Parents of children from about eighteen months want first words taught without a screen. They need a talking flash card toy in the shape of an astronaut. The child gives it a picture card, and it shows the picture and says the word. It must work in small, impatient hands: cards go in crooked, come out halfway and are left in overnight. The child must be able to hear the word again and change the loudness. An adult must be able to switch the toy off. It should glow while it is in use.

It is a cheap product, sold with its deck. It is used indoors, often in full daylight, and gets dropped, pulled at and sat on. The usual toy safety standards apply, including their sound limits.

The maker is an ordinary toy firm with a toolroom, plastics moulding, printing and hand assembly lines. Its suppliers offer metal pressing, die casting, turning, rubber, textiles, foam and film cutting, circuit boards and electronic parts.

| Target or limit | Value |
|---|---|
| Yearly volume | 100,000 |
| Cards (existing format) | 86 x 60 x 0.5 mm, corners 6 mm, printed both sides |
| Different faces to tell apart | 220 |
| Picture that must show whole | a 45 mm circle, anywhere on the card |
| Card left out to grip | 8 mm or more |
| Card offered crooked | goes home from 10 degrees |
| Size without card | 145 high, 120 wide, 50 mm deep at most |
| Mass without cards | 160 g at most |
| Talking time per charge | 4 hours |
| Charging | 5 V, USB-C lead |
| Pull on anything a child can grip | 90 N |
| Thumb push on anything that can be pressed | 70 N |
| Stands on a slope of | 10 degrees |
| Drop onto a hard floor | 0.85 m |

The designer's answer:

## What a toddler does to it

Three demands shape the toy. The card has to be held, shown and read in one place. Nothing may come off at 90 N, and a 70 N thumb must not crush a switch or the electronics. At 100,000 a year, moulds pay for themselves, so the effort goes into few pieces, simple moulds and assembly mostly from behind.

## Where the card goes

| Layout | Result |
|---|---|
| Card upright, down through the crown, seen in the visor | Chosen |
| Card on its side, through the crown | Of its 60 mm, 8 stand out, about 16 pass the crown and frame, and 5 carry the code. That leaves 31 mm for a 45 mm picture |
| Open ledge in front of the belly | Shows everything, but the card can be bent or knocked out, and daylight falls on the reader |

The upright card sets the height. Its floor is 54 mm above the soles, which leaves room for legs and buttons. The crown is at 130, so 54 + 86 - 130 = 10 mm of card stands out. The visor opening is 50.2 x 54.6 mm at the card. Its lower edge is at 59 mm, just above the 5 mm code strip.

The channel is 60.8 mm wide at its foot and opens in a smooth curve to 73.2 mm at the top, under a 74 mm slot. This funnel is drawn for a card leaning 15 degrees. A fence on the inner head and a ramp on the card guide lead the card's edge past the gaps at the crown.

## Reading a card that never moves steadily

| Reader | Result |
|---|---|
| Radio tag in each card | 110 tags a deck, or 11 million a year |
| One optical sensor, read as the card passes | A child stops and backs up, so the timing is lost. A card already in at switch-on is never read |
| Ten reflex sensors, card at rest | Chosen |

Eight plain black-or-white fields would give 256 codes, but a half-inserted card could then name a wrong word. Ten fields with exactly five white give 252 faces. A card that is not home can only lose white fields, and with fewer than five it names nothing. Four white would give only 210.

The fields are 5.2 mm apart. Ribs in front of the card leave it 0.9 mm of depth, so its back stays 3.0 to 3.4 mm from the board. A black foam hood, 1.5 mm thick, is squeezed into the 1.03 mm between guide and board to keep daylight out.

## Splitting the astronaut

Left and right halves would run a seam down the front and split the seats of the visor and the belly panel. Front and rear halves part where the slot, ears, power slider and charging port lie. Each of those openings becomes a notch in a rim, and the shells and helmet need no side slides.

The suit is ABS. The helmet is separate, in smoke-tinted polycarbonate with a diffuser, so that two lamps on the board can make it glow. The rear half has more diffuser and hides the works. The front shell continues inside the helmet as an inner head, which carries the visor, the guide and the bosses.

## Filling the back

The belly holds the board, the buttons and the cell. The 36 mm speaker goes behind the face, where 15.4 mm is free between guide and rear wall, and sounds through 61 holes of 1.6 mm. A foam pad presses it on its seat so that it cannot buzz.

The 500 mAh cell, 37 x 25 x 6 mm, lies behind the board in a tray. The tray's floor parts it from the board, and ribs of the rear shell close it with 1 mm left for swelling. Mean draw is estimated at 0.12 A at most: 500 / 120 = 4.2 hours.

Three leads go to the cell and two to the speaker, each set with a keyed plug and a slotted post. No lead runs to a rear half.

## Buttons that survive a thumb

Each cap stands on a tactile switch that makes at 0.5 mm and is solid at 1.1. At 0.8 mm two legs land on the board, which rear-shell ribs back at 0.1 mm. If one leg takes all 70 N on its 3 x 1.4 mm tip, the stress is 70 / 4.2 = 17 MPa. The flange is 18.5 mm wide and the shell's window 17.1, so the cap stays in even without the panel.

A push on the face goes through the guide to four posts on the rear helmet. One post alone would see 70 / 9.8 = 7 MPa. The guide's bending between them is still to be worked out.

The power slider, pressed in, lands on the board's edge after 0.35 mm and on its switch after 0.45. The switch's share of the 70 N must be calculated before release.

## Holding on at 90 N

- **Visor frame:** eight staked pegs, 2.6 mm thick. One peg alone would see 90 / 5.3 = 17 MPa. Screws would add eight pieces.
- **Belly panel:** eight flat staked pegs. One alone sees 90 / 7.5 = 12 MPa.
- **Ear:** a lug on a case screw. Beside the hole, 90 / (4 x 2.1) = 11 MPa.
- **Rear helmet, pulled at the crown:** it pivots on its lower rim, so the two crown screws share 90 x 64 / 39 = 148 N, with 6 mm of grip each.

## Pieces and how they are made

| Piece | Material | Process and what it asks |
|---|---|---|
| Front and rear shells | ABS | Moulded; 2 mm outer walls, draft from the parting |
| Helmet halves | PC | Moulded; slot and ear notches open at the rim |
| Visor frame, belly panel | ABS | Moulded with long pegs, then heat-staked |
| Button caps, slider cap | ABS | Moulded; parted at the back of the flange |
| Ear caps | ABS | Moulded; one side pin for the screw hole |
| Card guide, cell tray | ABS | Moulded; each parted at a flat face |
| Face label | PET | Die-cut, self-adhesive |
| Sensor hood, two pads | Foam | Die-cut, self-adhesive |
| Main board | FR4 | Etched, machine-placed |

Speaker, cell, switches, USB-C socket, connectors and 13 thread-forming screws are bought.

## Building and opening it

Panel, front helmet and visor frame are staked to the front shell. With the shell face down, the caps, guide, board with slider, and tray drop in from behind, and five screws hold them. Cell and speaker follow and are plugged in. The rear shell takes four screws. The rear helmet and ears take the last four.

Replacing the cell means removing those eight screws. The staked front cannot be reopened without damage.

## Check against the brief

| Target | Verdict |
|---|---|
| 220 faces | Met: 252 |
| 45 mm picture | Met: opening 50.2 x 54.6 |
| 8 mm grip | Met: 10 |
| Card format, USB-C | Met: channel 60.8 wide, 0.9 deep; 5 V Type-C socket |
| Word again, loudness, switching off | Drawn: repeat button, volume button, power slider |
| Size | Met: 130 high, about 108 wide, about 41 deep |
| 160 g | Estimated at 127 to 141 g; to be weighed |
| 4 hours | Not shown: 4.2 with a new cell, and the mean draw is to be tested. An aged cell will fall short: at 80% capacity the draw must drop to 400 / 4 = 100 mA, or the cell must grow |
| 10 degrees crooked | To be tested |
| 90 N and 70 N | Stresses worked above reach 17 MPa; ABS yields at about 40. Peaks at holes and peg roots are to be added; whole toy to be tested |
| 10 degree slope | To be tested |
| Card left in overnight | Open: automatic switch-off isn't in the model yet, and a toy left on runs flat |
| Drop, being sat on, toy safety standards, sound limits, reading and glow in daylight | To be tested |
| Low cost | Not costed; ten sensors are the price of reading at rest. Quotes are needed before moulds are ordered |

The slope is the tightest. The soles are flat to 14.6 mm ahead of the parting and 16.2 behind. Their 0.6 degree draft lets the toy rock, so it leans 10.6 degrees. A mass centre 70 mm up then shifts 13.1 mm. It must lie no more than 1.5 mm ahead of the parting or 3.1 behind. Its true place has yet to be computed; if it lies outside, the soles must lengthen.

design.py (build123d, millimetres) builds the pieces and their assembly, and ends with product, the parts list, where each made piece names the folder of its shop programs. Its other words: bodies: what moves as one, the first standing still; joins: how the copies of a body hold; joints: a tree, each at 0 in the pose drawn; holds_by: the pair that keeps a setting, or hand, or load; stops: copies that meet at the end of a range; followers: pushed along until they touch; cables: drawn only; order: each copy with the way it comes from, and how far; show: about six seconds of the product at work; comes_out: pulls right out; prop: only held or worked on; yearly: how many are made in a year; spec: the ratings, loads, sizes and flows of such a product. Part 1 of 2:

FILE: design.py
"""Talking flash card reader in the shape of an astronaut. The face looks toward -y; the halves part on y = 0."""
import math
from functools import cache
from itertools import accumulate

from build123d import *


# ---- Skin. Rows: x, z on the outline, then x, z where the rounded flank runs into the flat front and back
HEIGHT = 130
FLANK = [(42.1, 13, 27.6, 13.3), (43.4, 20, 29.2, 21), (45.9, 34, 32.2, 35.5), (47.7, 48, 34.2, 49), (48.8, 62, 35.3, 62.5),
         (48.8, 76, 35.3, 75.5), (47.9, 90, 34.5, 88.5), (45.9, 102, 32.9, 99), (42.4, 111.3, 30.5, 106), (36.8, 118.8, 27, 111.3),
         (29.5, 124.1, 22.5, 114.8), (17.8, 128.3, 14.5, 117.4), (0, HEIGHT, 0, 118.5)]
ARCH = [(10.3, 13, 24.8, 13.3), (9.4, 15.8, 21.5, 19.5), (7.6, 17.8, 15.5, 24.2), (4.3, 19.4, 7.8, 26.3), (0, 20.1, 0, 26.8)]
SEAM = [(0, 49.7), (11, 50), (19.8, 51.5), (24.2, 53.6), (28.6, 57.4), (33, 61.2), (37.4, 63.4), (43, 64.5), (52, 64.8)]
REAR_SEAM = 64.7  # level across the back
FRONT, REAR = -1, 1
DEPTH = {FRONT: 15, REAR: 18}
PAST = 0.6  # each half is widest this far past the parting, which gives its rim draft
WALL, LINER, RIB, PLAY, DRAFT = 2, 1.6, 1.1, 0.1, 1
SHOULDER_R, HELMET_EDGE_R = 1.8, 0.9
ROOT_R, SHUT_OFF = 0.7, 5  # the radius in corners between walls, and the lean of steps in a rim
COLLAR = 4  # height of the shells' collar inside the helmet
LIP_H, LIP_W = 1.5, 0.95  # half-lap between front and rear

# ---- Boots. Rows: z, half width, half depth
LEG_X = 26.3
BOOT = [(0, 11.5, 15.2), (0.6, 13.8, 17.8), (2, 16, 20.4), (4.6, 17.2, 21.7), (7.5, 16.7, 20.2), (11, 15, 15.9)]
ANKLE = [(9.8, 14.7, 15.4), (11.6, 15.8, 16.4), (13.4, 16.6, 17), (14.5, 16.4, 16.7), (15, 15.6, 15.8), (15.2, 14.4, 14.4)]
BOOT_ROOM = [(2, 11.8, 15.6), (3, 13.9, 18.2), (4.9, 15.1, 19.6), (7.5, 14.5, 17.7), (10.5, 13.3, 14.3), (13, 13.2, 12.9), (16, 12.6, 12)]
HEEL = {FRONT: (0, 0), REAR: (-1.2, 2.8)}  # what the rear half adds to the depth at the sole and at the ankle
HEEL_FLAT = {FRONT: 0, REAR: 2.8}  # the sole's flat runs further back, so that the toy stands on a slope of 10 degrees
SOLE_DRAFT = 0.6

# ---- Inner head: the front shell goes on inside the helmet
INNER_HEAD = [(38, 44, 31.5, 44), (38, 70, 31.5, 70), (38, 90, 31.5, 90), (37.4, 102, 31.4, 101), (34.5, 112, 29, 108.8),
              (27.5, 119.5, 24, 114), (15, 123.7, 13.5, 117.3), (0, 124.8, 0, 118.3)]
INNER_DEPTH = 12.4
FENCE_FRONT, FENCE_EDGE, FENCE_LOW = -5.2, -4.3, 111  # a fence on its crown reaches up under the helmet, ahead of the slot

# ---- Visor frame. Outlines: half width, half height, radius of the sides, radius of the corners
VISOR_Z, VISOR_PROUD = 86.3, 2.2
VISOR = (31.6, 33.8, 105, 15.5)
VISOR_BAND, TUNNEL_TAPER, TUNNEL_WALL = 5.8, 0.7, 1.4
VISOR_SCREWS = [(0, 30.9, 105), (23.3, 25.3, 35), (28.7, 0, -15), (23.3, -25.3, -25),  # x, z, angle of the slot
                (0, -30.9, 75), (-23.3, -25.3, 35), (-28.7, 0, 20), (-23.3, 25.3, -40)]
MOCK_D, MOCK_RING, MOCK_SLOT, MOCK_DEEP = 2.9, 0.35, 0.5, 0.5
PEG_D, PEG_HEAD_D, PEG_HEAD_H, PEG_ROOT_R = 2.6, 4.3, 1.2, 0.35  # heat-staked pegs
VISOR_LAND = 0.4  # the frame holds the helmet on a raised land of the inner head, this much larger than itself
# Two pegs hold each of the frame's four sides; the lower pair stands wider than the upper, so that it fits one way up only
VISOR_PEGS = [(way * x, z) for way in (-1, 1) for x, z in ((29.1, -12), (29.1, 12), (6, 31.8), (12, -31))]

# ---- Belly panel, buttons and hoses
BELLY_Z = 34.8
PANEL = (21.4, 10.7, 220, 7.2)
PANEL_SUNK, PANEL_T, PANEL_RIM_W, PANEL_RIM_H = 0.6, 1.3, 2, 1.3
SYMBOL, SYMBOL_PITCH, SYMBOL_H = 2.8, 4.5, 0.9
# Flat pegs, each with its place and turn, hold the panel all round: at its ends, between the buttons and along their sleeves
PANEL_PEGS = [((way * x, way * z), turn) for way in (-1, 1) for x, z, turn in ((21.6, 0, 90), (0, 7.8, 0), (12, 8.9, 0), (-12, 8.9, 0))]
BLADE, BLADE_RIM, BLADE_ROOT = (4.6, 1.8), 0.8, 0.25  # such a peg, what its staked head overlaps, and the chamfer at its root
FERRULE_D, FERRULE_X = 5.6, 22.9  # the panel's ends, where the hoses meet it
BUTTON_X, BUTTON = 11, (7.05, 7.1, 45, 4.2)
BUTTON_TOP, BUTTON_EDGE_R, BUTTON_WALL, BUTTON_PLAY = -18.7, 2.4, 1.3, 0.25
BUTTON_SEAT, SLEEVE_T, FLANGE_T = -11.5, 1.1, 1
FLANGE_W, STEM_W, STEM_T = 2.2, 3.6, 1.05  # the flange is wider than the shell's window, so that the cap can't leave
# After its travel the cap lands on the board with two legs beside the switch, which take what a thumb has left
BUTTON_TRAVEL, STOP_X, STOP_W, STOP_T, STOP_WEB = 0.8, 6.6, 6, 1.4, 2.4
HOSE_D, HOSE_RIBS, HOSE_PITCH, HOSE_X, HOSE_Y = 6, 4, 2, FERRULE_X + PLAY, -14
KNOB_X, KNOB_D, KNOB_LUGS, LUG_W, KNOB_TOP, DISH_D, DISH_DEEP = 34.6, 7.3, 9.4, 2.3, -16.9, 4.2, 0.9

# ---- Ears: their axes run through two ribbed screw bosses of the inner head, which show through the helmet
EAR_X, EAR_Z, EAR_TILT = 41.8, 86.6, 6
EAR = [(2, 9.9), (6, 9.6), (8.2, 9), (9.7, 7.7), (10.5, 6), (10.8, 4.4)]  # height along the axis, half length
EAR_OVAL, EAR_WALL, EAR_DISC, EAR_TIP = 0.86, 1.4, (10.6, 7.6), 11.6
EAR_LUG_W, EAR_LUG_T = 6.6, 2.1
EAR_BOSS_D, EAR_BORE_D, EAR_RIB = 5.2, 2.3, (1.3, 15.2)  # each boss is a ring with an upright rib above and below
EAR_PILOT_END = -7.6  # where the screw's pilot opens into the ring
WING_X, WING_H = (36.7, 48), 18  # the plate that carries it, from the inner head's wall out to the helmet

# ---- Left flank: u points outward, v up along it
FLANK_X, FLANK_Z, FLANK_TILT = 45.6, 35.2, 9
SIDE_FLAT = (-17.5, 12)
BEZEL, BEZEL_H, NUB_D, NUB_H = (11.8, 9), 1.3, 5.4, 3.1
SLIDER_TRAVEL, SLIDER_SEAT, SLIDER_FLANGE = 2, -2.3, (10.2, 7.8)
LOST_MOTION = 0.4  # of the cap on the lever: it brings the lever to its detents just as the slot's ends stop the finger
LAMP_V, LAMP_HOLE_D = 9.5, 1.8  # the charging lamp's peephole
USB_V, USB_MOUTH, USB_EDGE = -12.3, -0.15, -1.35  # the socket's place and mouth, and the board's edge under it
USB_W, USB_H, USB_L = 8.94, 3.26, 6.8  # USB Type-C receptacle

# ---- Card and its channel
CARD_W, CARD_H, CARD_T, CARD_R = 60, 86, 0.5, 6
SLOT_L, SLOT_W, SLOT_FLARE = 74, 3, 0.8
CHANNEL_W, CHANNEL_FRONT, CHANNEL_BACK, FLOOR_Z = CARD_W + 0.8, -2.6, -1.4, 54  # a seated card stands 10 out of the crown
GUIDE_W, GUIDE_T, GUIDE_LOW, RAIL_W, HEAD_RIM = 76, 2, 50, 1.2, -3.1
# The rails open like a trumpet, without a kink, so that a card that leans 15 degrees rights itself. Rows: gain a side, z
FUNNEL = [(0, 66), (0.3, 80), (1.4, 95), (3, 105), (6.2, 114)]
CARD_RIB_T, READ_FRONT = 1.3, -2.3  # ribs at the card's margins keep it 1.5 to 2 from the sensors
CARD_RIBS = [(way * x, z0, z1, y) for way in (-1, 1)
             for x, z0, z1, y in ((28.6, 56, 70, READ_FRONT), (28.6, 78.5, 92, READ_FRONT), (12, 116, 125, CHANNEL_FRONT))]
BACKING, BACKING_W = [(x, z) for x in (-16, 16) for z in (73, 107)], 5  # posts that take a push on the face
LABEL, LABEL_T = (25.6, 27.8, 100, 10.1), 0.2
# The card is read at rest. Ten fields, 5 high, lie along its lower edge, with a sensor behind each. Five are white and five black,
# which gives 252 faces; a card that is not home, or stands on a corner, shows fewer than five white and names nothing
FIELDS, FIELD_PITCH, SENSOR_Z, SENSOR_WINDOW = 10, 5.2, FLOOR_Z + 2.2, (3.7, 3)
SENSORS = [((k - (FIELDS - 1) / 2) * FIELD_PITCH, SENSOR_Z) for k in range(FIELDS)]
HOOD_WINDOW, HOOD_WEB, HOOD_T = (FIELDS * FIELD_PITCH - 1, 6), 3, 1.5

# ---- Screws and bosses
SCREW_D, PILOT_D, CLEAR_D, BOSS_D, WELL_D, WELL_FLOOR = 2.3, 1.8, 2.6, 4.6, 5, 2
LONG_SCREW, SHORT_SCREW, LEAD_IN = 10, 8, 0.35  # every screw grips 5.4 or more
HIP_SCREWS = [(-41.3, 56), (41.3, 56)]
BOOT_SCREWS = [(-LEG_X, 7.5), (LEG_X, 7.5)]
EAR_SCREWS = [(-EAR_X, EAR_Z), (EAR_X, EAR_Z)]
GUIDE_SCREWS = [(-34.2, 70.5), (34.2, 70.5)]
CROWN_SCREWS, CROWN_BOSS_END = [(-37.4, 104), (37.4, 104)], -9  # through the rear helmet and the guide into the inner head
TRAY_SCREWS = [(-29, 44), (29, 44)]
BOARD_SCREWS = [*TRAY_SCREWS, (23.5, 28.5)]
# Two dowels on the card guide place it in the front shell, and the board and the cell's tray on it; the second goes into slots
DOWELS, DOWEL_D, DOWEL_L, DOWEL_PLAY, DOWEL_SLOT = [(-34.5, 57), (34.5, 57)], 2, 4, 0.2, 0.4

# ---- Board, switches, speaker and cell
BOARD_Y, BOARD_T = USB_H / 2, 1.2  # its front face puts the socket on the parting
BOARD_LOW, BOARD_STEP, BOARD_HIGH, BOARD_TOP, FINGER, BOARD_R = 24.5, 47.8, 62.5, 87, (23, 37), 0.8
LAMP_X, LAMP_Z, LAMP_TAB = 40.5, 73.5, (2.5, 3.2)  # two lamps look forward past the guide's edges into the helmet's cheeks; the board round them
TACT, TACT_BODY_H, TACT_H, TACT_TRAVEL, PLUNGER_D = 6, 3.6, 7.3, 1.1, 3.4
SWITCH_U, SWITCH_L, SWITCH_W, SWITCH_H, LEVER, LEVER_L = -3.9, 8.6, 4.4, 4, 1.6, 4
SWITCH_EDGE = SWITCH_U + 0.1  # the board's edge under the switch; its inside corner clears the slider's flange by 0.4
CELL_SOCKET, SPEAKER_SOCKET, PIN_PITCH, PIN_ROW, PLUG_H = (24, 34.5), (-33.6, 82), 2, 0.55, 8  # JST PH; its pins stand off its middle
SPEAKER_Z, SPEAKER_D, SPEAKER_H, SPEAKER_RIM, MAGNET_D, SPEAKER_LEDGE = 90, 36, 5, 2, 16, 0.8
GRILLE_D, GRILLE_PITCH, GRILLE_RINGS = 1.6, 3.6, 4
CUP_PLAY, CUP_DEEP, CUP_RIBS, CUP_RIB = 0.3, 1.7, 5, (44, 4)  # the magnet's cup on the guide; the pitch, length and height of its two ribs
SPEAKER_PAD, SPEAKER_PAD_T, SQUEEZE = (14, 8), 2, 0.32
CELL_W, CELL_H, CELL_T, CELL_PLAY, PAD_T = 37, 25, 6, 0.7, 1  # 35 long, and 2 for its protection circuit
PAD = (30, 20)
TRAY_LOW, TRAY_T, TRAY_WING, SWELL = 39, 1.4, (40.3, 60.5), 1  # the tray begins above the switches' pins; room for the cell to swell
LEAD_Z, LEAD_NOTCH = 57.5, 5  # where the cell's leads leave it
WIRE_D, COMB_W, COMB_DEEP, COMB_TOP = 0.9, 6, 4, 11.5  # a slotted post holds each set of leads
CELL_COMB, SPEAKER_COMB = (CELL_SOCKET[0] + 1, 50), (-21, SPEAKER_Z)

# ---- Sizes that follow from those above
FRONT_Y, BACK_WALL = -DEPTH[FRONT], DEPTH[REAR] - WALL
GUIDE_BACK, BOARD_BACK = CHANNEL_BACK + GUIDE_T, BOARD_Y + BOARD_T
PANEL_BACK = FRONT_Y + PANEL_SUNK
SPEAKER_Y = BACK_WALL - SPEAKER_LEDGE
CUP_FLOOR = SPEAKER_Y - SPEAKER_H - SPEAKER_PAD_T * (1 - SQUEEZE)
TRAY_FLOOR = BOARD_BACK + TRAY_T
CELL_Z, CELL_BACK = TRAY_LOW + TRAY_T + CELL_PLAY + CELL_H / 2, TRAY_FLOOR + PAD_T + CELL_T
BUTTONS = [(-BUTTON_X, BELLY_Z), (BUTTON_X, BELLY_Z)]
CARD_Y = (READ_FRONT + CHANNEL_BACK) / 2
CARD_TRAVEL = HEIGHT - FLOOR_Z


# ======== Shapes that several pieces share
def across(y):
    """The sketch plane at depth y: its axes are x and z."""
    return Plane.XZ.offset(-y)


def lean(length, angle=DRAFT):
    return abs(length) * math.tan(math.radians(angle))


def outline(chains, y, inset=0.0, share=0.0):
    """The closed outline through mirrored rows, moved in by inset, then by a share of the way left to the flat."""
    edges = []
    for k, rows in enumerate(chains):
        whole = [*rows, *((-x, z, -fx, fz) for x, z, fx, fz in rows[-2::-1])][::-1 if k else 1]
        points = []
        for x, z, fx, fz in whole:
            way = Vector(fx - x, 0, fz - z)
            points.append(Vector(x, y, z) + way.normalized() * (inset + (way.length - inset) * share))
        run = [0, *accumulate(math.dist(a[:2], b[:2]) for a, b in zip(whole, whole[1:]))]
        edges.append(Edge.make_spline(points, parameters=run))
    ends = [Edge.make_line(a @ 1, b @ 0) for a, b in zip(edges, edges[1:] + edges[:1])]
    return Wire([edge for pair in zip(edges, ends) for edge in pair])


def pillow(chains, side, rim_y, depth, inset):
    """A flat face at that depth, with a quarter ellipse from it to the outline."""
    turns = [math.radians(a) for a in (0, 14, 29, 43, 58, 72, 86)]
    rise = (side * (depth - inset) - rim_y) / math.sin(turns[-1])
    return Solid.make_loft([outline(chains, rim_y + rise * math.sin(t), inset, 1 - math.cos(t)) for t in turns])


@cache
def skin(side, inset=0.0):
    """Head, trunk and legs of one half, or a surface that lies inset under them."""
    return pillow((FLANK, ARCH), side, -side * PAST, DEPTH[side], inset)


def inner_head(inset=0.0):
    return pillow((INNER_HEAD,), FRONT, 2 * PAST + inset, INNER_DEPTH, inset)


def band(inset, y0, y1):
    """The outline at an inset, drawn straight from y0 to y1."""
    return Solid.extrude(Face(outline((FLANK, ARCH), y0, inset)), (0, y1 - y0, 0))


def half_space(side, start=0.0):
    """All that lies on one side of y = start."""
    return Solid.make_box(400, 200, 400, Plane((-200, start + min(side, 0) * 200, -140)))


@cache
def below_seam(side, rise=0.0, draft=DRAFT):
    """All that lies under the helmet's seam, raised by rise."""
    half = SEAM if side == FRONT else [(x, REAR_SEAM) for x in (0, SEAM[-1][0])]
    points = [*((-x, z + rise) for x, z in half[:0:-1]), *((x, z + rise) for x, z in half)]
    with BuildSketch(across(-side * 3)) as profile:
        with BuildLine():
            Spline(points) if side == FRONT else Line(points[0], points[-1])
            Polyline(points[-1], (90, points[-1][1]), (90, -40), (-90, -40), (-90, points[0][1]), points[0])
        make_face()
    return Solid.extrude(profile.sketch.face(), (0, side * 60, -lean(60, draft)))


def evenly(rows, count=13):
    """Rows at even steps along a curve through the given ones: a loft through uneven sections bulges."""
    curve = Edge.make_spline([Vector(*row) for row in rows])
    return [tuple(curve @ (k / (count - 1)))[:len(rows[0])] for k in range(count)]


def boot_loft(side, x, rows, inset=0.0):
    """Ellipses through the rows; they lean up from the parting, which gives the sole its draft."""
    sections = []
    for z, half_w, half_d in evenly(rows):
        plane = Plane((x, -side * PAST, z), x_dir=(0, -side, -lean(1, SOLE_DRAFT)), z_dir=(0, -side * lean(1, SOLE_DRAFT), 1))
        heel = HEEL[side][0] + (HEEL[side][1] - HEEL[side][0]) * math.sin(min(z / ANKLE[2][0], 1) * math.pi / 2) ** 4
        heel += HEEL_FLAT[side] * max(1 - z / 3, 0) ** 2
        sections.append(Wire([Edge.make_ellipse(half_d + heel - inset, half_w - inset, plane)]))
    return Solid.make_loft(sections)


def cushion(size, grow=0.0):
    """A rounded rectangle with bowed sides."""
    w, h, bow, corner = (s + grow for s in size)
    with BuildSketch(mode=Mode.PRIVATE) as shape:
        sag_w, sag_h = h * h / (2 * bow), w * w / (2 * bow)
        corners = [((w - sag_w) * i, (h - sag_h) * j) for i, j in ((1, -1), (1, 1), (-1, 1), (-1, -1))]
        with BuildLine():
            for k, middle in enumerate(((w, 0), (0, h), (-w, 0), (0, -h))):
                ThreePointArc(corners[k], middle, corners[(k + 1) % 4])
        make_face()
        fillet(shape.vertices(), corner)
    return shape.face()


def prism(face, at, y0, y1, draft=0.0):
    """A sketch laid at (x, z) and drawn from y0 to y1; with draft it narrows on its way."""
    laid = across(y0) * Pos(*at) * face
    with BuildPart(mode=Mode.PRIVATE) as solid:
        extrude(laid, amount=abs(y1 - y0), dir=(0, math.copysign(1, y1 - y0), 0), taper=draft)
    return solid.solid()


def tapered(size, grow, at, y0, y1, draft):
    """A cushion outline at y0, which widens by its draft toward y1."""
    ends = [across(y) * Pos(*at) * cushion(size, grow + lean(y - y0, draft)).outer_wire() for y in (y0, y1)]
    return Solid.make_loft(ends, ruled=True)


def post(at, d, y0, y1, draft=0.0):
    """A round post along y, d across at y1 and thicker by its draft toward y0."""
    plane = Plane((at[0], y0, at[1]), x_dir=(0, 0, -1), z_dir=(0, y1 - y0, 0))
    if draft:
        return Solid.make_cone(d / 2 + lean(y1 - y0, draft), d / 2, abs(y1 - y0), plane)
    return Solid.make_cylinder(d / 2, abs(y1 - y0), plane)


def pilot(at, mouth, floor):
    """A cored hole for a thread-forming screw, PILOT_D across at the middle of the screw's grip, with its lead-in."""
    out = math.copysign(1, mouth - floor)
    hole = post(at, PILOT_D - 2 * lean(abs(floor - mouth) - 3, 0.5), mouth, floor, 0.5)
    return hole.fuse(post(at, PILOT_D - 0.2, mouth + out * 0.1, mouth - out * (LEAD_IN + 0.1), 45))


def rib(at, w, h, y0, y1, draft=0.5, place=Location()):
    """A block along y, w by h at y1 and thicker by its draft toward y0."""
    more = 2 * lean(y1 - y0, draft)
    ends = [Wire.make_rect(w + m, h + m, across(y)).moved(Pos(at[0], 0, at[1])) for y, m in ((y0, more), (y1, 0))]
    return place * Solid.make_loft(ends, ruled=True)


def slot_face(length, width, rotation=0):
    with BuildSketch(mode=Mode.PRIVATE) as shape:
        SlotOverall(length, width, rotation)
    return shape.face()


def dowel_holes():
    """The places and outlines of the round hole and the slot that go over the guide's dowels."""
    d = DOWEL_D + DOWEL_PLAY
    return zip(DOWELS, (Face(Wire.make_circle(d / 2)), slot_face(d + DOWEL_SLOT, d)))


def dowel(at, y0, y1):
    """A locating pin with a chamfered tip."""
    with BuildPart(mode=Mode.PRIVATE) as pin:
        add(post(at, DOWEL_D, y0, y1, 0.5))
        chamfer(pin.faces().sort_by(Axis.Y)[-1 if y1 > y0 else 0].edges(), 0.45)
    return pin.solid()


def comb(at, y0, turn):
    """A flat post with a flared slot, into which a set of leads is pressed."""
    half, mouth = WIRE_D / 2 + 0.06, COMB_TOP - 0.7
    side = [(half, COMB_TOP - COMB_DEEP), (half + lean(COMB_DEEP), mouth), (half + 0.8, COMB_TOP + 0.1)]
    with BuildPart(mode=Mode.PRIVATE) as slotted:
        add(rib((0, 0), COMB_W, RIB, y0, COMB_TOP))
        with BuildSketch():
            Polygon(*side, *((-x, y) for x, y in side[::-1]), align=None)
        extrude(amount=RIB, both=True, mode=Mode.SUBTRACT)
    return Location((at[0], 0, at[1]), (0, turn, 0)) * slotted.solid()


ON_FLANK = Location((FLANK_X, 0, FLANK_Z), (0, FLANK_TILT, 0))  # x is u, z is v
ON_EAR = {1: Location((EAR_X, 0, EAR_Z), (0, 90 - EAR_TILT, 0)), -1: Location((-EAR_X, 0, EAR_Z), (0, EAR_TILT - 90, 0))}


def on_flank(u, v):
    """x and z of a place on the left flank."""
    point = (ON_FLANK * Pos(u, 0, v)).position
    return point.X, point.Z


def flank_prism(side, points, reach, slope):
    """An outline in u and v, drawn from the parting into one half; it leans along u by slope."""
    face = Face(Wire.make_polygon([(u, -side, v) for u, v in points]))
    return ON_FLANK * Solid.extrude(face, (slope * lean(reach), side * reach, 0))


def flank_openings():
    """The slider's and the socket's oblong holes and the lamp's peephole, half in each shell."""
    holes = [(0, slot_face(NUB_D + SLIDER_TRAVEL + LOST_MOTION, NUB_D + 0.4)), (USB_V, slot_face(USB_W + 0.45, USB_H + 0.45)),
             (LAMP_V, Face(Wire.make_circle(LAMP_HOLE_D / 2)))]
    return [ON_FLANK * Solid.extrude(Plane((-3, 0, v), x_dir=(0, 0, 1), z_dir=(1, 0, 0)) * hole, (8, 0, 0)) for v, hole in holes]


def rounded_seam(solid, radius, above):
    """Rounds the outer edge along the helmet's seam."""
    seam_face = [f for f in solid.faces() if f.geom_type in (GeomType.EXTRUSION, GeomType.PLANE) and f.normal_at().Z * (-1 if above else 1) > 0.5]
    edges = [e for f in seam_face for e in f.edges() if e.bounding_box().size.Y > 1 or abs(e.center().Y) > 1]
    return solid.fillet(radius, edges)


@cache
def trunk(side, share):
    """One shell as a full body: its outside (share 0), the middle of its walls (0.5) or its room (1)."""
    with BuildPart() as body:
        suit = (skin(side, share * WALL) & below_seam(side, -share * WALL)).solid()
        add(rounded_seam(suit, SHOULDER_R, False) if share == 0 else suit)
        collar_top = COLLAR - share * LINER if side == FRONT or share == 0 else 3 * COLLAR
        add(skin(side, WALL + PLAY + share * LINER) & below_seam(side, collar_top))
        if side == FRONT:
            add(inner_head(share * LINER))
        for x in (-LEG_X, LEG_X):
            if share == 0:
                add([boot_loft(side, x, BOOT), boot_loft(side, x, ANKLE)])
            else:
                add(boot_loft(side, x, [(z - (1 - share) * WALL * max(1 - (z - WALL) / 4, 0), w, d) for z, w, d in BOOT_ROOM], (share - 1) * WALL))
    return body.solid()


@cache
def helmet(side):
    """One half of the helmet, bare."""
    with BuildPart() as shell:
        add(rounded_seam((skin(side) - below_seam(side, PLAY)).solid(), HELMET_EDGE_R, True))
        add([skin(side, WALL), half_space(-side)], mode=Mode.SUBTRACT)
    return shell.solid()


def half_lap(side, zones):
    """The rebate of a front half or the tongue of a rear half, within zones (x0, x1, z0, z1)."""
    if side == FRONT:
        ring, more = band(LIP_W, -LIP_H, 1), 0.3
    else:
        ring, more = band(LIP_W + PLAY, PLAY - LIP_H, 0.3) - band(WALL - 0.03, -3, 3), 0
    boxes = [Solid.make_box(x1 - x0 + 2 * more, 8, z1 - z0 + 2 * more, Plane((x0 - more, -4, z0 - more))) for x0, x1, z0, z1 in zones]
    return [piece for box in boxes for piece in (ring & box).solids()]


TRUNK_LAP = [(-50, -39, 19, 58), (39, 50, 50, 58), (-6, 6, 17, 24)]
HELMET_LAP = [(*xs, *zs) for xs in ((-50, -39.5), (39.5, 50)) for zs in ((71, 82), (93, 120))]


def within(form, shapes):
    """Bosses and ribs, cut off in the middle of the wall that they stand on."""
    return [piece for shape in shapes for piece in (shape & form).solids()]


def screw_wells(places, y0):
    """The rear halves' sunk screw seats: their tubes, their bores from outside, and the screws' holes."""
    tubes = [post(at, WELL_D + 2.8, 24, y0, 0.5) for at in places]
    bores = [post(at, WELL_D, 24, y0 + WELL_FLOOR, 0.5) for at in places]
    return tubes, bores, [post(at, CLEAR_D, y0 - 1, y0 + 3) for at in places]


def side_webs(places, width, y0, y1):
    """Webs that tie bosses to the side wall."""
    return [rib((x + math.copysign(5.5, x), z), 5, width, y0, y1) for x, z in places]


def flank_details(shell, side):
    """The flat on the left flank, with the slider's bezel and seat, and the openings for slider and socket."""
    v0, v1 = SIDE_FLAT
    reach = BEZEL[0] / 2 + 1
    with BuildPart() as bezel:
        extrude(Plane((-1.4, 0, 0), x_dir=(0, 0, 1), z_dir=(1, 0, 0)) * slot_face(*BEZEL), amount=3.5, taper=12)
    seat = [(SLIDER_SEAT, -6.5), (-1, -6.5), (-1, 7), (SLIDER_SEAT, 7)]
    with BuildPart() as part:
        add(shell)
        add(flank_prism(side, [(0, v0 + 1.5), (0, v1 - 1.5), (1, v1 + 1), (1, v0 - 1)], 9, -1), mode=Mode.SUBTRACT)
        add(ON_FLANK * bezel.solid() - flank_prism(side, [(BEZEL_H, -reach), (4, -reach), (4, reach), (BEZEL_H, reach)], reach + 1, -1))
        add(flank_prism(side, seat, reach, -1) & skin(side, WALL / 2))
        add(flank_openings(), mode=Mode.SUBTRACT)
    return part.solid()


def hose(way):
    """A ribbed hose and its dished knob with four lugs, in relief on the belly."""
    x0, r = way * HOSE_X, HOSE_D / 2
    with BuildPart() as ribs:
        with BuildSketch(Plane.XY.offset(BELLY_Z)):
            with BuildLine():
                xs = [x0 + way * k * HOSE_PITCH for k in range(HOSE_RIBS + 1)]
                for a, b in zip(xs, xs[1:]):
                    ThreePointArc((a, HOSE_Y + r - 0.55), ((a + b) / 2, HOSE_Y + r), (b, HOSE_Y + r - 0.55))
                Polyline((xs[-1], HOSE_Y + r - 0.55), (xs[-1] + way, HOSE_Y + r - 0.55), (xs[-1] + way, HOSE_Y), (x0, HOSE_Y), (x0, HOSE_Y + r - 0.55))
            make_face()
        revolve(axis=Axis((0, HOSE_Y, BELLY_Z), (1, 0, 0)))
    with BuildPart() as knob:
        with BuildSketch(across(-10)) as wheel:
            with Locations((way * KNOB_X, BELLY_Z)):
                Circle(KNOB_D / 2)
                Rectangle(KNOB_LUGS, LUG_W, rotation=45)
                Rectangle(KNOB_LUGS, LUG_W, rotation=-45)
            fillet(wheel.vertices(), 0.6)
        extrude(amount=-10 - KNOB_TOP, taper=DRAFT)
        fillet(knob.faces().sort_by(Axis.Y)[0].edges(), 0.35)
        dish_r = (DISH_D ** 2 / 4 + DISH_DEEP ** 2) / (2 * DISH_DEEP)
        with Locations((way * KNOB_X, KNOB_TOP + DISH_DEEP - dish_r, BELLY_Z)):
            Sphere(dish_r, rotation=(0, 0, -90), mode=Mode.SUBTRACT)
    return [ribs.solid(), knob.solid()]


def hose_corings():
    """Hollows behind the hoses and knobs, which keep the wall even."""
    return [prism(slot_face(KNOB_X - HOSE_X + 0.8, 3.2), (way * (HOSE_X + KNOB_X + 3.2) / 2, BELLY_Z), -9, -14.5, 2) for way in (-1, 1)]


def tunnel_window(y0, y1):
    return prism(cushion(VISOR, TUNNEL_WALL + 0.15 - VISOR_BAND), (0, VISOR_Z), y0, y1)


def guide_room():
    """Where the card guide closes the inner head."""
    return rib((0, (GUIDE_LOW + HEIGHT) / 2), GUIDE_W + 0.4, HEIGHT - GUIDE_LOW, 2, HEAD_RIM, SHUT_OFF)


def fence():
    """Shuts the gap between the inner head and the helmet along the slot."""
    plate = rib((0, (FENCE_LOW + HEIGHT) / 2), SLOT_L - 0.4, HEIGHT - FENCE_LOW, FENCE_FRONT, HEAD_RIM, 0)
    return (plate & skin(FRONT, WALL + 2 * PLAY)) - inner_head(LINER / 2)


def fence_ramp():
    """What is cut from the fence's back, which then slopes from under the helmet into the card's channel."""
    slope = Solid.make_loft([outline((FLANK, ARCH), y, inset) for y, inset in ((FENCE_EDGE - 0.1, WALL - 0.3), (HEAD_RIM + 0.2, 6.3))], ruled=True)
    return rib((0, (FENCE_LOW + HEIGHT) / 2), SLOT_L, HEIGHT - FENCE_LOW + 2, 1, FENCE_EDGE, SHUT_OFF) - slope


def rim_boss(at, d, y0, y1):
    """A boss from y0 to y1 that is d across at the inner head's rim, and drafted both ways from there."""
    front, back = (post(at, d - 2 * lean(y - HEAD_RIM, 0.5), HEAD_RIM, y, 0.5) for y in (y0, y1))
    return front + back


def crown_boss(at):
    """A boss on the inner head's shoulder, outside the card's rails."""
    with BuildPart(mode=Mode.PRIVATE) as boss:
        add(rim_boss(at, BOSS_D, CROWN_BOSS_END, CHANNEL_BACK))
        fillet(boss.faces().sort_by(Axis.Y)[0].edges(), 1)
    return boss.solid()


def ear_boss(at):
    """A wing of the inner head with its screw boss and upright rib, which end close under the helmet and show through it."""
    with BuildPart(mode=Mode.PRIVATE) as boss:
        with BuildSketch(across(HEAD_RIM)):
            with Locations((math.copysign(sum(WING_X) / 2, at[0]), at[1])):
                Rectangle(WING_X[1] - WING_X[0], WING_H)
        extrude(amount=LINER, taper=DRAFT)
        add([rim_boss(at, EAR_BOSS_D, FRONT_Y, -EAR_LUG_T / 2), rib(at, *EAR_RIB, HEAD_RIM - LINER, -INNER_DEPTH)])
        add([pilot(at, -EAR_LUG_T / 2, EAR_PILOT_END), post(at, EAR_BORE_D, FRONT_Y - 1, EAR_PILOT_END, DRAFT)], mode=Mode.SUBTRACT)
        add(skin(FRONT, WALL + 2 * PLAY), mode=Mode.INTERSECT)
    return boss.solid()


@cache
def panel_outline(grow=0.0):
    """The belly panel with its two ferrules, seen from the front."""
    with BuildSketch(mode=Mode.PRIVATE) as shape:
        add(cushion(PANEL, grow))
        Rectangle(2 * (FERRULE_X + grow), FERRULE_D + 2 * grow)
    return shape.face()


def card_rib(x, z0, z1, y):
    """A rib that holds the card back in its channel; its top end leads the card in."""
    ramp = Location((x, y, z1 - 6), (10, 0, 0)) * Solid.make_box(4, 4, 12, Plane((-2, 0, -1)))
    return rib((x, (z0 + z1) / 2), CARD_RIB_T, z1 - z0, FRONT_Y, y) - ramp


def peg(at, y0, y1, staked):
    """A peg from y0 through what ends at y1: with its head as staked, or as long as it is moulded."""
    if staked:
        return [post(at, PEG_D, y0, y1, 0.6), post(at, PEG_HEAD_D, y1, y1 + PEG_HEAD_H)]
    proud = PEG_HEAD_H * (PEG_HEAD_D / PEG_D) ** 2
    return [post(at, PEG_D - 2 * lean(proud, 0.6), y0, y1 + proud, 0.6)]


def blade_face(turn, grow=0.0):
    return slot_face(*(size + 2 * grow for size in BLADE), turn)


def blade(at, turn, y0, y1, staked, beside):
    """A flat peg with a chamfered root, likewise; it needs no stock for the part of its head that lies in the piece beside it."""
    root, head = prism(blade_face(turn, BLADE_ROOT), at, y0, y0 + BLADE_ROOT + 0.05, 45), prism(blade_face(turn, BLADE_RIM), at, y1, y1 + PEG_HEAD_H)
    if staked:
        return [root, prism(blade_face(turn), at, y0, y1, 0.6), head]
    return [root, prism(blade_face(turn), at, y0, y1 + (head - beside).volume / blade_face(turn, -0.03).area, 0.6)]


def lifted(places, z):
    return [(x, dz + z) for x, dz in places]


# ======== Moulded pieces
@cache
def make_front_shell():
    middle, inner_wall = trunk(FRONT, 0.5), FRONT_Y + WALL
    visor_pegs, panel_pegs = lifted(VISOR_PEGS, VISOR_Z), [((x, z + BELLY_Z), turn) for (x, z), turn in PANEL_PEGS]
    boss_ends = [(HIP_SCREWS, CHANNEL_BACK, -10), (GUIDE_SCREWS, CHANNEL_BACK, -7.9), (BOOT_SCREWS, 0, -16.5), (BOARD_SCREWS, BOARD_Y, -12.5),
                 (CROWN_SCREWS, CHANNEL_BACK, CROWN_BOSS_END + RIB)]
    with BuildPart() as bare:
        add(trunk(FRONT, 0))
        add([*hose(-1), *hose(1)])
        add(prism(cushion(PANEL, -PLAY), (0, BELLY_Z), inner_wall + 0.5, PANEL_BACK - PLAY))  # the panel's bed, which leaves no gap for a nail
        add([trunk(FRONT, 1), *hose_corings()], mode=Mode.SUBTRACT)
    with BuildPart() as shell:
        add(flank_details(bare.solid(), FRONT))
        add([half_space(REAR), *half_lap(FRONT, TRUNK_LAP)], mode=Mode.SUBTRACT)
        add(fence())
        add(guide_room(), mode=Mode.SUBTRACT)
        add(fence_ramp(), mode=Mode.SUBTRACT)
        add(within(middle, [card_rib(*place) for place in CARD_RIBS]))
        add(within(middle, [post(at, BOSS_D, -22, min(top, 0), 0.5) for places, top, _ in boss_ends[:3] for at in places]))
        add(within(middle, side_webs([(x - math.copysign(1.5, x), z) for x, z in HIP_SCREWS], RIB, FRONT_Y, HEAD_RIM)))
        add([post(at, BOSS_D, inner_wall - 0.5, BOARD_Y, 0.5) for at in BOARD_SCREWS])
        add([*(crown_boss(at) for at in CROWN_SCREWS), *(ear_boss(at) for at in EAR_SCREWS)])
        for at, hole in dowel_holes():  # sockets for the guide's dowels
            add(post(at, BOSS_D + DOWEL_SLOT, inner_wall - 0.5, CHANNEL_BACK, 0.5))
            add(prism(hole, at, CHANNEL_BACK, inner_wall + 0.3, 0.5), mode=Mode.SUBTRACT)
            add(post(at, DOWEL_D, CHANNEL_BACK + 0.1, CHANNEL_BACK - LEAD_IN - 0.1, 45), mode=Mode.SUBTRACT)
        land = prism(cushion(VISOR, VISOR_LAND), (0, VISOR_Z), LINER - INNER_DEPTH - 0.3, FRONT_Y)
        add(within(skin(FRONT, WALL), [land]))
        add([pilot(at, top, floor) for places, top, floor in boss_ends for at in places], mode=Mode.SUBTRACT)
        add([post(at, PEG_D + 0.25, -16, -9) for at in visor_pegs], mode=Mode.SUBTRACT)
        add([post(at, PEG_HEAD_D + 0.3, LINER - INNER_DEPTH, -8) for at in visor_pegs], mode=Mode.SUBTRACT)  # flat seats for their heads
        add(tunnel_window(-14, 0), mode=Mode.SUBTRACT)
        add(prism(panel_outline(PLAY), (0, BELLY_Z), PANEL_BACK, -20), mode=Mode.SUBTRACT)
        for at, turn in panel_pegs:  # a slot with its lead-in, and a flat seat for the head
            add([prism(blade_face(turn, PLAY), at, -16, -9), prism(blade_face(turn, BLADE_RIM + PLAY), at, inner_wall, -9)], mode=Mode.SUBTRACT)
            add(prism(blade_face(turn, BLADE_ROOT + 2 * PLAY), at, PANEL_BACK - PLAY, PANEL_BACK + BLADE_ROOT + PLAY, 45), mode=Mode.SUBTRACT)
        add([prism(cushion(BUTTON, BUTTON_PLAY + SLEEVE_T + 0.15), at, -16, -11) for at in BUTTONS], mode=Mode.SUBTRACT)
    return shell.solid()


def rear_wells():
    return [a + b for a, b in zip(screw_wells(HIP_SCREWS, GUIDE_BACK), screw_wells(BOOT_SCREWS, 0))]


@cache
def make_rear_shell():
    middle = trunk(REAR, 0.5)
    tubes, bores, holes = rear_wells()
    with BuildPart() as shell:
        add(flank_details((trunk(REAR, 0) - trunk(REAR, 1)).solid(), REAR))
        add(half_space(FRONT), mode=Mode.SUBTRACT)
        add(half_lap(REAR, TRUNK_LAP))
        add(within(middle, tubes + side_webs(HIP_SCREWS, 3, 20, GUIDE_BACK)))
        add([rib((x, CELL_Z - 1), RIB, CELL_H - 8, BACK_WALL + 0.5, CELL_BACK + SWELL) for x in (-BUTTON_X, 0, BUTTON_X)])  # these shut the cell's tray
        for x, z in BUTTONS:  # a T between each switch's pins backs the board where the cap's legs land
            add([rib(at, w, h, BACK_WALL + 0.5, BOARD_BACK + PLAY) for at, w, h in (((x, z), 2 * (STOP_X + RIB), RIB), ((x, z - 3), RIB, 6))])
        add(bores + holes, mode=Mode.SUBTRACT)
        add(board_relief(), mode=Mode.SUBTRACT)
    return shell.solid()


def board_relief():
    """Room in the wall for the tongue of the board that carries the socket."""
    v0, v1 = USB_V - 5.9, USB_V + 5.8
    return flank_prism(REAR, [(-4, v0), (USB_EDGE + 0.25, v0), (USB_EDGE + 0.25, v1), (-4, v1)], BOARD_BACK + 1.3, 0)


def ear_notches():
    """Where the ears' lugs pass through the seam."""
    return [place * Solid.make_box(EAR_LUG_W + 0.6, EAR_LUG_T + 0.4, 6, Plane((-EAR_LUG_W / 2 - 0.3, -EAR_LUG_T / 2 - 0.2, 3.2))) for place in ON_EAR.values()]


def card_slot():
    """The notch in the crown, with its flared front edge; its ends lean, so that it is SLOT_L long at the parting."""
    reach = SLOT_W + SLOT_FLARE + 0.2
    flare = Solid.make_loft([outline((FLANK, ARCH), y, inset) for y, inset in ((-SLOT_W, SLOT_FLARE + 0.4), (-SLOT_W - 3, SLOT_FLARE - 2.6))], ruled=True)
    with BuildPart() as slot:
        with BuildSketch(Plane.XY.offset(112)) as plan:
            Trapezoid(SLOT_L + 2 * lean(reach, SHUT_OFF), 2 * reach, 90 - SHUT_OFF, rotation=180)
            fillet(plan.vertices(), 1)
        extrude(amount=40)
        add(flare, mode=Mode.SUBTRACT)
    return slot.solid()


@cache
def make_helmet_front():
    with BuildPart() as half:
        add(helmet(FRONT))
        add([*half_lap(FRONT, HELMET_LAP), *ear_notches()], mode=Mode.SUBTRACT)
        add(card_slot(), mode=Mode.SUBTRACT)
        add([tunnel_window(-16, -11), *(post(at, PEG_D + 0.25, -16, -11) for at in lifted(VISOR_PEGS, VISOR_Z))], mode=Mode.SUBTRACT)
        window, *holes = half.faces().filter_by(Plane.XZ).sort_by(Axis.Y)[0].inner_wires().sort_by(SortBy.LENGTH, reverse=True)
        chamfer(window.edges(), ROOT_R - 2 * PLAY)  # these lead the visor frame in, and clear the roots of its tunnel and pegs
        chamfer([edge for hole in holes for edge in hole.edges()], LEAD_IN)
    return half.solid()


@cache
def make_helmet_rear():
    tubes, bores, holes = (a + b for a, b in zip(screw_wells(EAR_SCREWS, EAR_LUG_T / 2), screw_wells(CROWN_SCREWS, GUIDE_BACK)))
    centre, web_end = (0, SPEAKER_Z), EAR_LUG_T / 2 + 2 * PLAY
    with BuildPart() as half:
        add(helmet(REAR))
        add(half_lap(REAR, HELMET_LAP))
        add(within(skin(REAR, WALL / 2), tubes + side_webs(EAR_SCREWS, 4.4, 20, web_end) + side_webs(CROWN_SCREWS, RIB + 0.1, 20, web_end)))
        add(bores + holes + ear_notches(), mode=Mode.SUBTRACT)
        for at in BACKING:
            add([rib(at, w, h, BACK_WALL + 0.5, GUIDE_BACK) for w, h in ((BACKING_W, RIB), (RIB, BACKING_W))])
        # the speaker's ring seat, with its lead-in
        add(post(centre, SPEAKER_D + 0.4 + 2 * RIB, BACK_WALL + 0.5, SPEAKER_Y - SPEAKER_RIM, 0.5))
        add([post(centre, SPEAKER_D + 0.4, CUP_FLOOR, SPEAKER_Y), post(centre, SPEAKER_D - 2, CUP_FLOOR, BACK_WALL)], mode=Mode.SUBTRACT)
        add(post(centre, SPEAKER_D + 0.2, SPEAKER_Y - SPEAKER_RIM - 0.1, SPEAKER_Y - SPEAKER_RIM + 0.6, 45), mode=Mode.SUBTRACT)
        with BuildSketch(across(DEPTH[REAR] + 1)):  # grille
            with Locations(centre):
                Circle(GRILLE_D / 2)
                for ring in range(1, GRILLE_RINGS + 1):
                    with PolarLocations(ring * GRILLE_PITCH, 6 * ring):
                        Circle(GRILLE_D / 2)
        extrude(amount=WALL + 1.5, mode=Mode.SUBTRACT)
    return half.solid()


def tunnel(grow, y0, y1):
    """The visor's tapering tunnel between two depths: its inside, or a surface that lies grow further out."""
    crest = FRONT_Y - VISOR_PROUD
    sizes = [grow - VISOR_BAND - TUNNEL_TAPER * (y - crest) / (CHANNEL_FRONT - crest) for y in (y0, y1)]
    return prism(cushion(VISOR, sizes[0]), (0, 0), y0, y1, math.degrees(math.atan2(sizes[0] - sizes[1], y1 - y0)))


@cache
def make_visor_frame(staked=True):
    crest = FRONT_Y - VISOR_PROUD
    with BuildPart() as frame:
        add(prism(cushion(VISOR), (0, 0), FRONT_Y, crest, 2))
        fillet(frame.faces().sort_by(Axis.Y)[0].edges(), 1.9)
        add(tunnel(TUNNEL_WALL, FRONT_Y, CHANNEL_FRONT))
        add(tunnel(0, crest - 1, CHANNEL_FRONT + 1), mode=Mode.SUBTRACT)
        fillet(frame.faces().sort_by(Axis.Y)[0].inner_wires()[0].edges(), 1.6)
        chamfer(frame.faces().sort_by(Axis.Y)[-1].edges(), 0.35)  # the card slides over the tunnel's end
        for x, z, angle in VISOR_SCREWS:  # imitation slotted screws
            with BuildSketch(across(crest + MOCK_DEEP)):
                with Locations((x, z)):
                    Circle(MOCK_D / 2 + MOCK_RING)
                    Circle(MOCK_D / 2, mode=Mode.SUBTRACT)
                    Rectangle(MOCK_D + MOCK_RING, MOCK_SLOT, rotation=angle)
            extrude(amount=1, mode=Mode.SUBTRACT)
        for at in VISOR_PEGS:
            add(peg(at, FRONT_Y, LINER - INNER_DEPTH, staked))
        wall, *pegs = frame.faces().filter_by(Plane.XZ).sort_by(SortBy.AREA)[-1].inner_wires().sort_by(SortBy.LENGTH, reverse=True)
        fillet(wall.edges(), ROOT_R)  # the roots of the tunnel and the pegs, behind the band
        fillet([edge for root in pegs for edge in root.edges()], PEG_ROOT_R)
    return frame.solid()


@cache
def make_belly_panel(staked=True):
    floor = PANEL_BACK - PANEL_T
    with BuildPart() as ferrule:
        with BuildSketch(Plane.YZ.offset(PANEL[0] - PANEL_RIM_W / 2)):
            with Locations((HOSE_Y, 0)):
                Circle(FERRULE_D / 2)
        extrude(amount=FERRULE_X - PANEL[0] + PANEL_RIM_W / 2)
        chamfer(ferrule.faces().sort_by(Axis.X)[-1].edges(), 0.2)
        add(half_space(REAR, PANEL_BACK), mode=Mode.SUBTRACT)
        mirror(about=Plane.YZ)
    with BuildPart() as panel:
        add(prism(cushion(PANEL), (0, 0), PANEL_BACK, floor - PANEL_RIM_H))
        add(prism(cushion(PANEL, -PANEL_RIM_W), (0, 0), floor - PANEL_RIM_H - 0.1, floor), mode=Mode.SUBTRACT)
        fillet(panel.faces().sort_by(Axis.Y)[0].edges(), 0.85)
        add(ferrule.part)
        with BuildSketch(across(floor)):  # square, triangle and circle
            with Locations((0, SYMBOL_PITCH)):
                RectangleRounded(SYMBOL, SYMBOL, 0.4)
            with Locations((0, -0.4)):
                fillet(RegularPolygon(SYMBOL * 0.75, 3, rotation=90).vertices(), 0.4)
            with Locations((0, -SYMBOL_PITCH)):
                Circle(SYMBOL / 2 + 0.1)
        extrude(amount=SYMBOL_H, taper=10)
        sleeves = [(x, 0) for x, _ in BUTTONS]  # a sleeve guides each button
        add([tapered(BUTTON, BUTTON_PLAY + SLEEVE_T, at, BUTTON_SEAT, PANEL_BACK, DRAFT) for at in sleeves])
        for at, turn in PANEL_PEGS:
            add(blade(at, turn, PANEL_BACK, FRONT_Y + WALL, staked, panel.part))
        add([tapered(BUTTON, BUTTON_PLAY, at, floor - 0.1, BUTTON_SEAT + 0.1, DRAFT) for at in sleeves], mode=Mode.SUBTRACT)
    return panel.solid()


def button_body(inset, y0):
    with BuildPart() as body:
        add(prism(cushion(BUTTON, -inset), (0, 0), y0, BUTTON_TOP + inset, 0.6))
        fillet(body.faces().sort_by(Axis.Y)[0].edges(), BUTTON_EDGE_R - inset)
    return body.solid()


@cache
def make_button_cap():
    with BuildPart() as cap:
        add(button_body(0, BUTTON_SEAT))
        add(prism(cushion(BUTTON, FLANGE_W), (0, 0), BUTTON_SEAT, BUTTON_SEAT + FLANGE_T))
        add(button_body(BUTTON_WALL, BUTTON_SEAT + FLANGE_T + 0.1), mode=Mode.SUBTRACT)
        for w, h in ((2 * STOP_X - 0.6, STEM_T), (STEM_T, STEM_W)):  # a cross-shaped stem stands on the switch, and braces the legs
            add(rib((0, 0), w, h, BUTTON_TOP + BUTTON_WALL - 0.2, BOARD_Y - TACT_H, 0.6))
        for way in (-1, 1):  # a leg of T section on each side of the switch
            add(rib((way * STOP_X, 0), STOP_T, STOP_W, BUTTON_SEAT + FLANGE_T / 2, BOARD_Y - BUTTON_TRAVEL, 0.6))
            add(rib((way * (STOP_X - STOP_WEB / 2), 0), STOP_WEB, STEM_T - PLAY, BOARD_Y - TACT_H, BOARD_Y - 2 * BUTTON_TRAVEL))
        chamfer(cap.edges().group_by(Axis.Y)[-1].filter_by(Axis.X), STOP_W / 4)  # so that a cap that is pressed askew lands near the legs' middles
    return cap.solid()


def ear_saddle():
    """The helmet's side as the ear meets it, in the ear's own axes: z outward."""
    x, _, flat_x, _ = FLANK[6]
    crest, reach = x + 0.35 - EAR_X, EAR[0][1] + 1
    drop = lambda side, y: (x - flat_x) * (1 - math.sqrt(1 - ((y + PAST) / (DEPTH[side] + PAST)) ** 2))
    with BuildPart() as saddle:
        with BuildSketch(Plane.YZ):
            with BuildLine():
                curve = Spline([(side * y, crest - drop(side, y)) for side, y in ((FRONT, reach), (FRONT, reach / 2), (REAR, 0), (REAR, reach / 2), (REAR, reach))])
                Polyline(curve @ 1, (40, (curve @ 1).Y), (40, -30), (-40, -30), (-40, (curve @ 0).Y), curve @ 0)
            make_face()
        extrude(amount=40, both=True)
    return saddle.solid()


def ear_dome(inset):
    sections = []
    rows = evenly(EAR)
    for k, (z, half) in enumerate(rows):
        turn = math.radians(85 * (k / (len(rows) - 1)) ** 2)
        less = inset * math.cos(turn)
        sections.append(Wire([Edge.make_ellipse(half - less, half * EAR_OVAL - less, Plane.XY.offset(z - inset * math.sin(turn)))]))
    return Solid.make_loft(sections)


@cache
def make_ear_cap():
    top, r = EAR[-1][0], EAR_LUG_W / 2
    with BuildPart() as lug:  # the case screw passes through it
        with BuildSketch(Plane.XZ):
            Circle(r)
            Polygon((-r, 0), (r, 0), (r + lean(top), top - 1), (-r - lean(top), top - 1), align=None)
            Circle(CLEAR_D / 2, mode=Mode.SUBTRACT)
        extrude(amount=EAR_LUG_T, both=True)
        with BuildSketch(Plane.XY.offset(top)):
            Rectangle(2 * EAR_LUG_W, EAR_LUG_T + 2 * lean(top, 0.6))
        extrude(amount=-top - EAR_LUG_W, taper=0.6, mode=Mode.INTERSECT)
    with BuildPart() as web:  # braces the lug and bears on the helmet
        with BuildSketch(Plane.XY.offset(top)):
            Rectangle(RIB + lean(top), 3 * EAR[0][1])
        extrude(amount=-top, taper=0.6)
    with BuildPart() as ear:
        add(ear_dome(0))
        with BuildSketch(Plane.XY.offset(top - 0.8)):
            SlotOverall(*EAR_DISC)
        extrude(amount=EAR_TIP - top + 0.8, taper=3)
        fillet(ear.faces().sort_by(Axis.Z)[-1].edges(), 0.6)
        add([ear_dome(EAR_WALL) - web.solid(), ear_saddle()], mode=Mode.SUBTRACT)
        add(lug.part)
    return ear.solid()

@cache
def make_slider_cap():
    """Along z, from the back of its flange; x runs with its travel."""
    back = SLIDER_SEAT - 0.15 - FLANGE_T
    with BuildPart() as cap:
        with BuildSketch():
            RectangleRounded(*SLIDER_FLANGE, 1.2)
        extrude(amount=FLANGE_T)
        with BuildSketch(Plane.XY.offset(FLANGE_T)):
            Circle(NUB_D / 2)
        extrude(amount=NUB_H - back - FLANGE_T, taper=0.6)
        fillet(cap.faces().sort_by(Axis.Z)[-1].edges(), 0.9)
        deep = NUB_H - back - 1.6
        for z, more in ((0, 2 * LEAD_IN), (LEAD_IN, 0), (deep, -2 * lean(deep, 0.6))):  # the pocket over the switch's lever, with its lead-in
            with BuildSketch(Plane.XY.offset(z)):
                with Locations((0, BOARD_Y - SWITCH_H / 2)):
                    RectangleRounded(LEVER + LOST_MOTION + more, LEVER + 0.4 + more, 0.3)
        loft(ruled=True, mode=Mode.SUBTRACT)
    return cap.solid()


def rail(way):
    """A side of the card's channel: straight at its foot, and opening to the slot's length at its top."""
    sections = []
    for y in (GUIDE_BACK - 0.2, HEAD_RIM):
        draft, foot = math.copysign(lean(y - CARD_Y), CARD_Y - y), FLOOR_Z - RAIL_W - 0.2
        inner = [(way * (CHANNEL_W / 2 + gain + draft), z) for gain, z in FUNNEL]
        outer = [(x + way * (RAIL_W - 2 * draft), z - 0.7) for x, z in inner]
        with BuildLine(mode=Mode.PRIVATE) as profile:
            for points in (inner, outer):
                Spline(points, tangents=((0, 1), (way, 2)))
            Line(inner[-1], outer[-1])
            Polyline(inner[0], (inner[0][0], foot), (outer[0][0], foot), outer[0])
        sections.append(across(y) * profile.wire())
    return Solid.make_loft(sections, ruled=True)


@cache
def make_card_guide():
    edge, cup, cup_top = WALL + 0.5, (0, SPEAKER_Z), SPEAKER_Y - SPEAKER_H + CUP_DEEP
    lip_back, pins = GUIDE_BACK + 1, (SPEAKER_SOCKET[0] - PIN_ROW, SPEAKER_SOCKET[1])
    ramp = Solid.make_loft([outline((FLANK, ARCH), y, inset) for y, inset in ((CHANNEL_BACK - 0.5, 7), (GUIDE_BACK, edge), (lip_back + 1, edge))], ruled=True)
    with BuildPart() as guide:
        add(rib((0, (GUIDE_LOW + HEIGHT) / 2), GUIDE_W, HEIGHT - GUIDE_LOW, CHANNEL_BACK, GUIDE_BACK, 0))
        add(rib((0, (FENCE_LOW + HEIGHT) / 2), GUIDE_W, HEIGHT - FENCE_LOW, GUIDE_BACK, lip_back, 0) - band(edge + 2 * RIB, 0, lip_back + 1))
        add(ramp, mode=Mode.INTERSECT)  # its top edge begins behind the slot, and leads the card in
        add([rail(-1), rail(1)])
        add(rib((0, FLOOR_Z - RAIL_W / 2), CHANNEL_W + RAIL_W, RAIL_W - 2 * lean(HEAD_RIM - 1 - CARD_Y), CHANNEL_BACK + 0.2, HEAD_RIM - 1, DRAFT))  # the floor
        add([prism(slot_face(8, 5.6), (x - math.copysign(1.2, x), z), CHANNEL_BACK, GUIDE_BACK) for x, z in HIP_SCREWS + CROWN_SCREWS])  # lugs
        add([post(at, BOSS_D + 0.4, GUIDE_BACK, BOARD_Y, DRAFT) for at in GUIDE_SCREWS])  # the board's fingers are screwed down on these
        for at in DOWELS:  # their shoulders set the sensors' distance
            add([dowel(at, CHANNEL_BACK, CHANNEL_BACK - DOWEL_L), post(at, 2 * DOWEL_D, GUIDE_BACK, BOARD_Y, DRAFT), dowel(at, BOARD_Y, BOARD_Y + DOWEL_L)])
        # a cup takes the speaker's magnet; two ribs are its floor, and run on to stiffen the face
        add(post(cup, MAGNET_D + CUP_PLAY + 2 * RIB, GUIDE_BACK, cup_top, 0.5) - post(cup, MAGNET_D + CUP_PLAY - 0.15, cup_top, GUIDE_BACK, 0.5))
        add(post(cup, MAGNET_D, cup_top + 0.1, cup_top - 0.55, 45), mode=Mode.SUBTRACT)
        for z in (SPEAKER_Z - CUP_RIBS / 2, SPEAKER_Z + CUP_RIBS / 2):
            add([rib((0, z), MAGNET_D + 0.5, RIB, GUIDE_BACK, CUP_FLOOR), rib((0, z), CUP_RIB[0], RIB, GUIDE_BACK, GUIDE_BACK + CUP_RIB[1])])
        add(comb(SPEAKER_COMB, GUIDE_BACK, 90))
        add([post(at, CLEAR_D, CHANNEL_BACK - 0.1, 3) for at in HIP_SCREWS + GUIDE_SCREWS + CROWN_SCREWS], mode=Mode.SUBTRACT)
        add([rib(at, *SENSOR_WINDOW, -2, 2, 0) for at in SENSORS], mode=Mode.SUBTRACT)
        add(prism(slot_face(2.5 * PIN_PITCH, CLEAR_D, 90), pins, -2, 2), mode=Mode.SUBTRACT)  # room for the pins of the speaker's socket
        add(prism(cushion(LABEL, 0.2), (0, VISOR_Z), CHANNEL_BACK - 1, CHANNEL_BACK + LABEL_T + 0.05), mode=Mode.SUBTRACT)
    return guide.solid()


@cache
def make_cell_tray():  # its floor lies between the cell and the board, and the rear shell is its lid
    room, (low, high) = (CELL_W + 2 * CELL_PLAY, CELL_H + 2 * CELL_PLAY), TRAY_WING
    top = CELL_BACK + SWELL / 2
    with BuildPart() as tray:
        with BuildSketch(across(BOARD_BACK)):
            with Locations((0, CELL_Z)):
                RectangleRounded(*(size + 2 * TRAY_T for size in room), 1 + TRAY_T)
        extrude(amount=BOARD_BACK - top, taper=DRAFT)
        with BuildSketch(across(TRAY_FLOOR)):
            with Locations((0, CELL_Z)):
                RectangleRounded(*room, 1)
        extrude(amount=TRAY_FLOOR - top, taper=-DRAFT, mode=Mode.SUBTRACT)
        chamfer(tray.faces().sort_by(Axis.Y)[-1].inner_wires()[0].edges(), LEAD_IN)
        with BuildSketch(across(BOARD_BACK)):  # wings reach the board's screws and the dowels
            with Locations((0, (low + high) / 2)):
                RectangleRounded(2 * FINGER[1], high - low, 2)
        extrude(amount=-TRAY_T)
        fillet([edge for edge in tray.edges().filter_by_position(Axis.Y, TRAY_FLOOR - 0.01, TRAY_FLOOR + 0.01) if edge.is_interior], ROOT_R)
        add(comb(CELL_COMB, TRAY_FLOOR, 0))
        add(rib((room[0] / 2, LEAD_Z), 4 * TRAY_T, LEAD_NOTCH, top + 1, TRAY_FLOOR + PAD_T, DRAFT), mode=Mode.SUBTRACT)
        add([post(at, CLEAR_D, BOARD_Y, top) for at in TRAY_SCREWS], mode=Mode.SUBTRACT)
        add([prism(hole, at, BOARD_Y, top) for at, hole in dowel_holes()], mode=Mode.SUBTRACT)
    return tray.solid()


# ======== Die-cut pieces and the board
def make_face_label():
    with BuildPart() as label:
        extrude(cushion(LABEL), amount=LABEL_T, dir=(0, 0, 1))
    return label.solid()


def make_sensor_hood():
    with BuildPart() as hood:
        with BuildSketch():
            RectangleRounded(*(size + 2 * HOOD_WEB for size in HOOD_WINDOW), 1)
            RectangleRounded(*HOOD_WINDOW, 0.5, mode=Mode.SUBTRACT)
        extrude(amount=HOOD_T)
    return hood.solid()


def foam_pad(size, thickness):
    with BuildPart() as pad:
        with BuildSketch():
            RectangleRounded(*size, 2)
        extrude(amount=thickness)
    return pad.solid()


def make_cell_pad():
    return foam_pad(PAD, PAD_T)


def make_speaker_pad():  # it keeps the speaker pressed on its seat, so that it can't buzz
    return foam_pad(SPEAKER_PAD, SPEAKER_PAD_T)


def make_flash_card():
    with BuildPart() as card:
        with BuildSketch():
            RectangleRounded(CARD_W, CARD_H, CARD_R)
        extrude(amount=CARD_T)
    return card.solid()


TAB_EDGE = [(FINGER[1], LAMP_Z - LAMP_TAB[1]), *((LAMP_X + LAMP_TAB[0], LAMP_Z + way * LAMP_TAB[1]) for way in (-1, 1))]
BOARD_EDGE = [(-FINGER[1], BOARD_LOW), (27, BOARD_LOW), on_flank(-10, USB_V - 5.5), on_flank(USB_EDGE, USB_V - 5.5), on_flank(USB_EDGE, USB_V + 5.4),
              on_flank(SWITCH_EDGE, USB_V + 5.4), (on_flank(SWITCH_EDGE, 12)[0], BOARD_STEP),
              (FINGER[1], BOARD_STEP), *TAB_EDGE, (FINGER[0], LAMP_Z + LAMP_TAB[1]), (FINGER[0], BOARD_HIGH),  # a finger takes each lamp into the helmet
              (-FINGER[0], BOARD_HIGH), (-FINGER[0], BOARD_TOP), (-FINGER[1], BOARD_TOP), (-FINGER[1], LAMP_Z + LAMP_TAB[1]),
              *((-x, z) for x, z in TAB_EDGE[::-1])]


def make_main_board():
    with BuildPart() as board:
        with BuildSketch() as shape:
            Polygon(*BOARD_EDGE, align=None)
            fillet(shape.vertices(), BOARD_R)
            with Locations(*BOARD_SCREWS, *GUIDE_SCREWS):
                Circle(CLEAR_D / 2, mode=Mode.SUBTRACT)
            add([Pos(*at) * hole for at, hole in dowel_holes()], mode=Mode.SUBTRACT)
        extrude(amount=BOARD_T)
    return board.solid()


# ======== Bought pieces
UP = (Align.CENTER, Align.CENTER, Align.MIN)


def make_screw(length):
    """Pan head screw for plastics, with its cross recess."""
    r = SCREW_D / 2
    with BuildPart() as screw:
        with BuildSketch(Plane.XZ):
            Polygon((0, -length), (0.25, -length), (r, 0.8 * SCREW_D - length), (r, 0), (2.2, 0), (2.2, 1.1), (1.45, 1.9), (0, 1.9), align=None)
        revolve()
        with BuildSketch(Plane.XY.offset(1.9)):
            Rectangle(2.2, 0.5)
            Rectangle(0.5, 2.2)
        extrude(amount=-1.1, mode=Mode.SUBTRACT)
    return screw.solid()
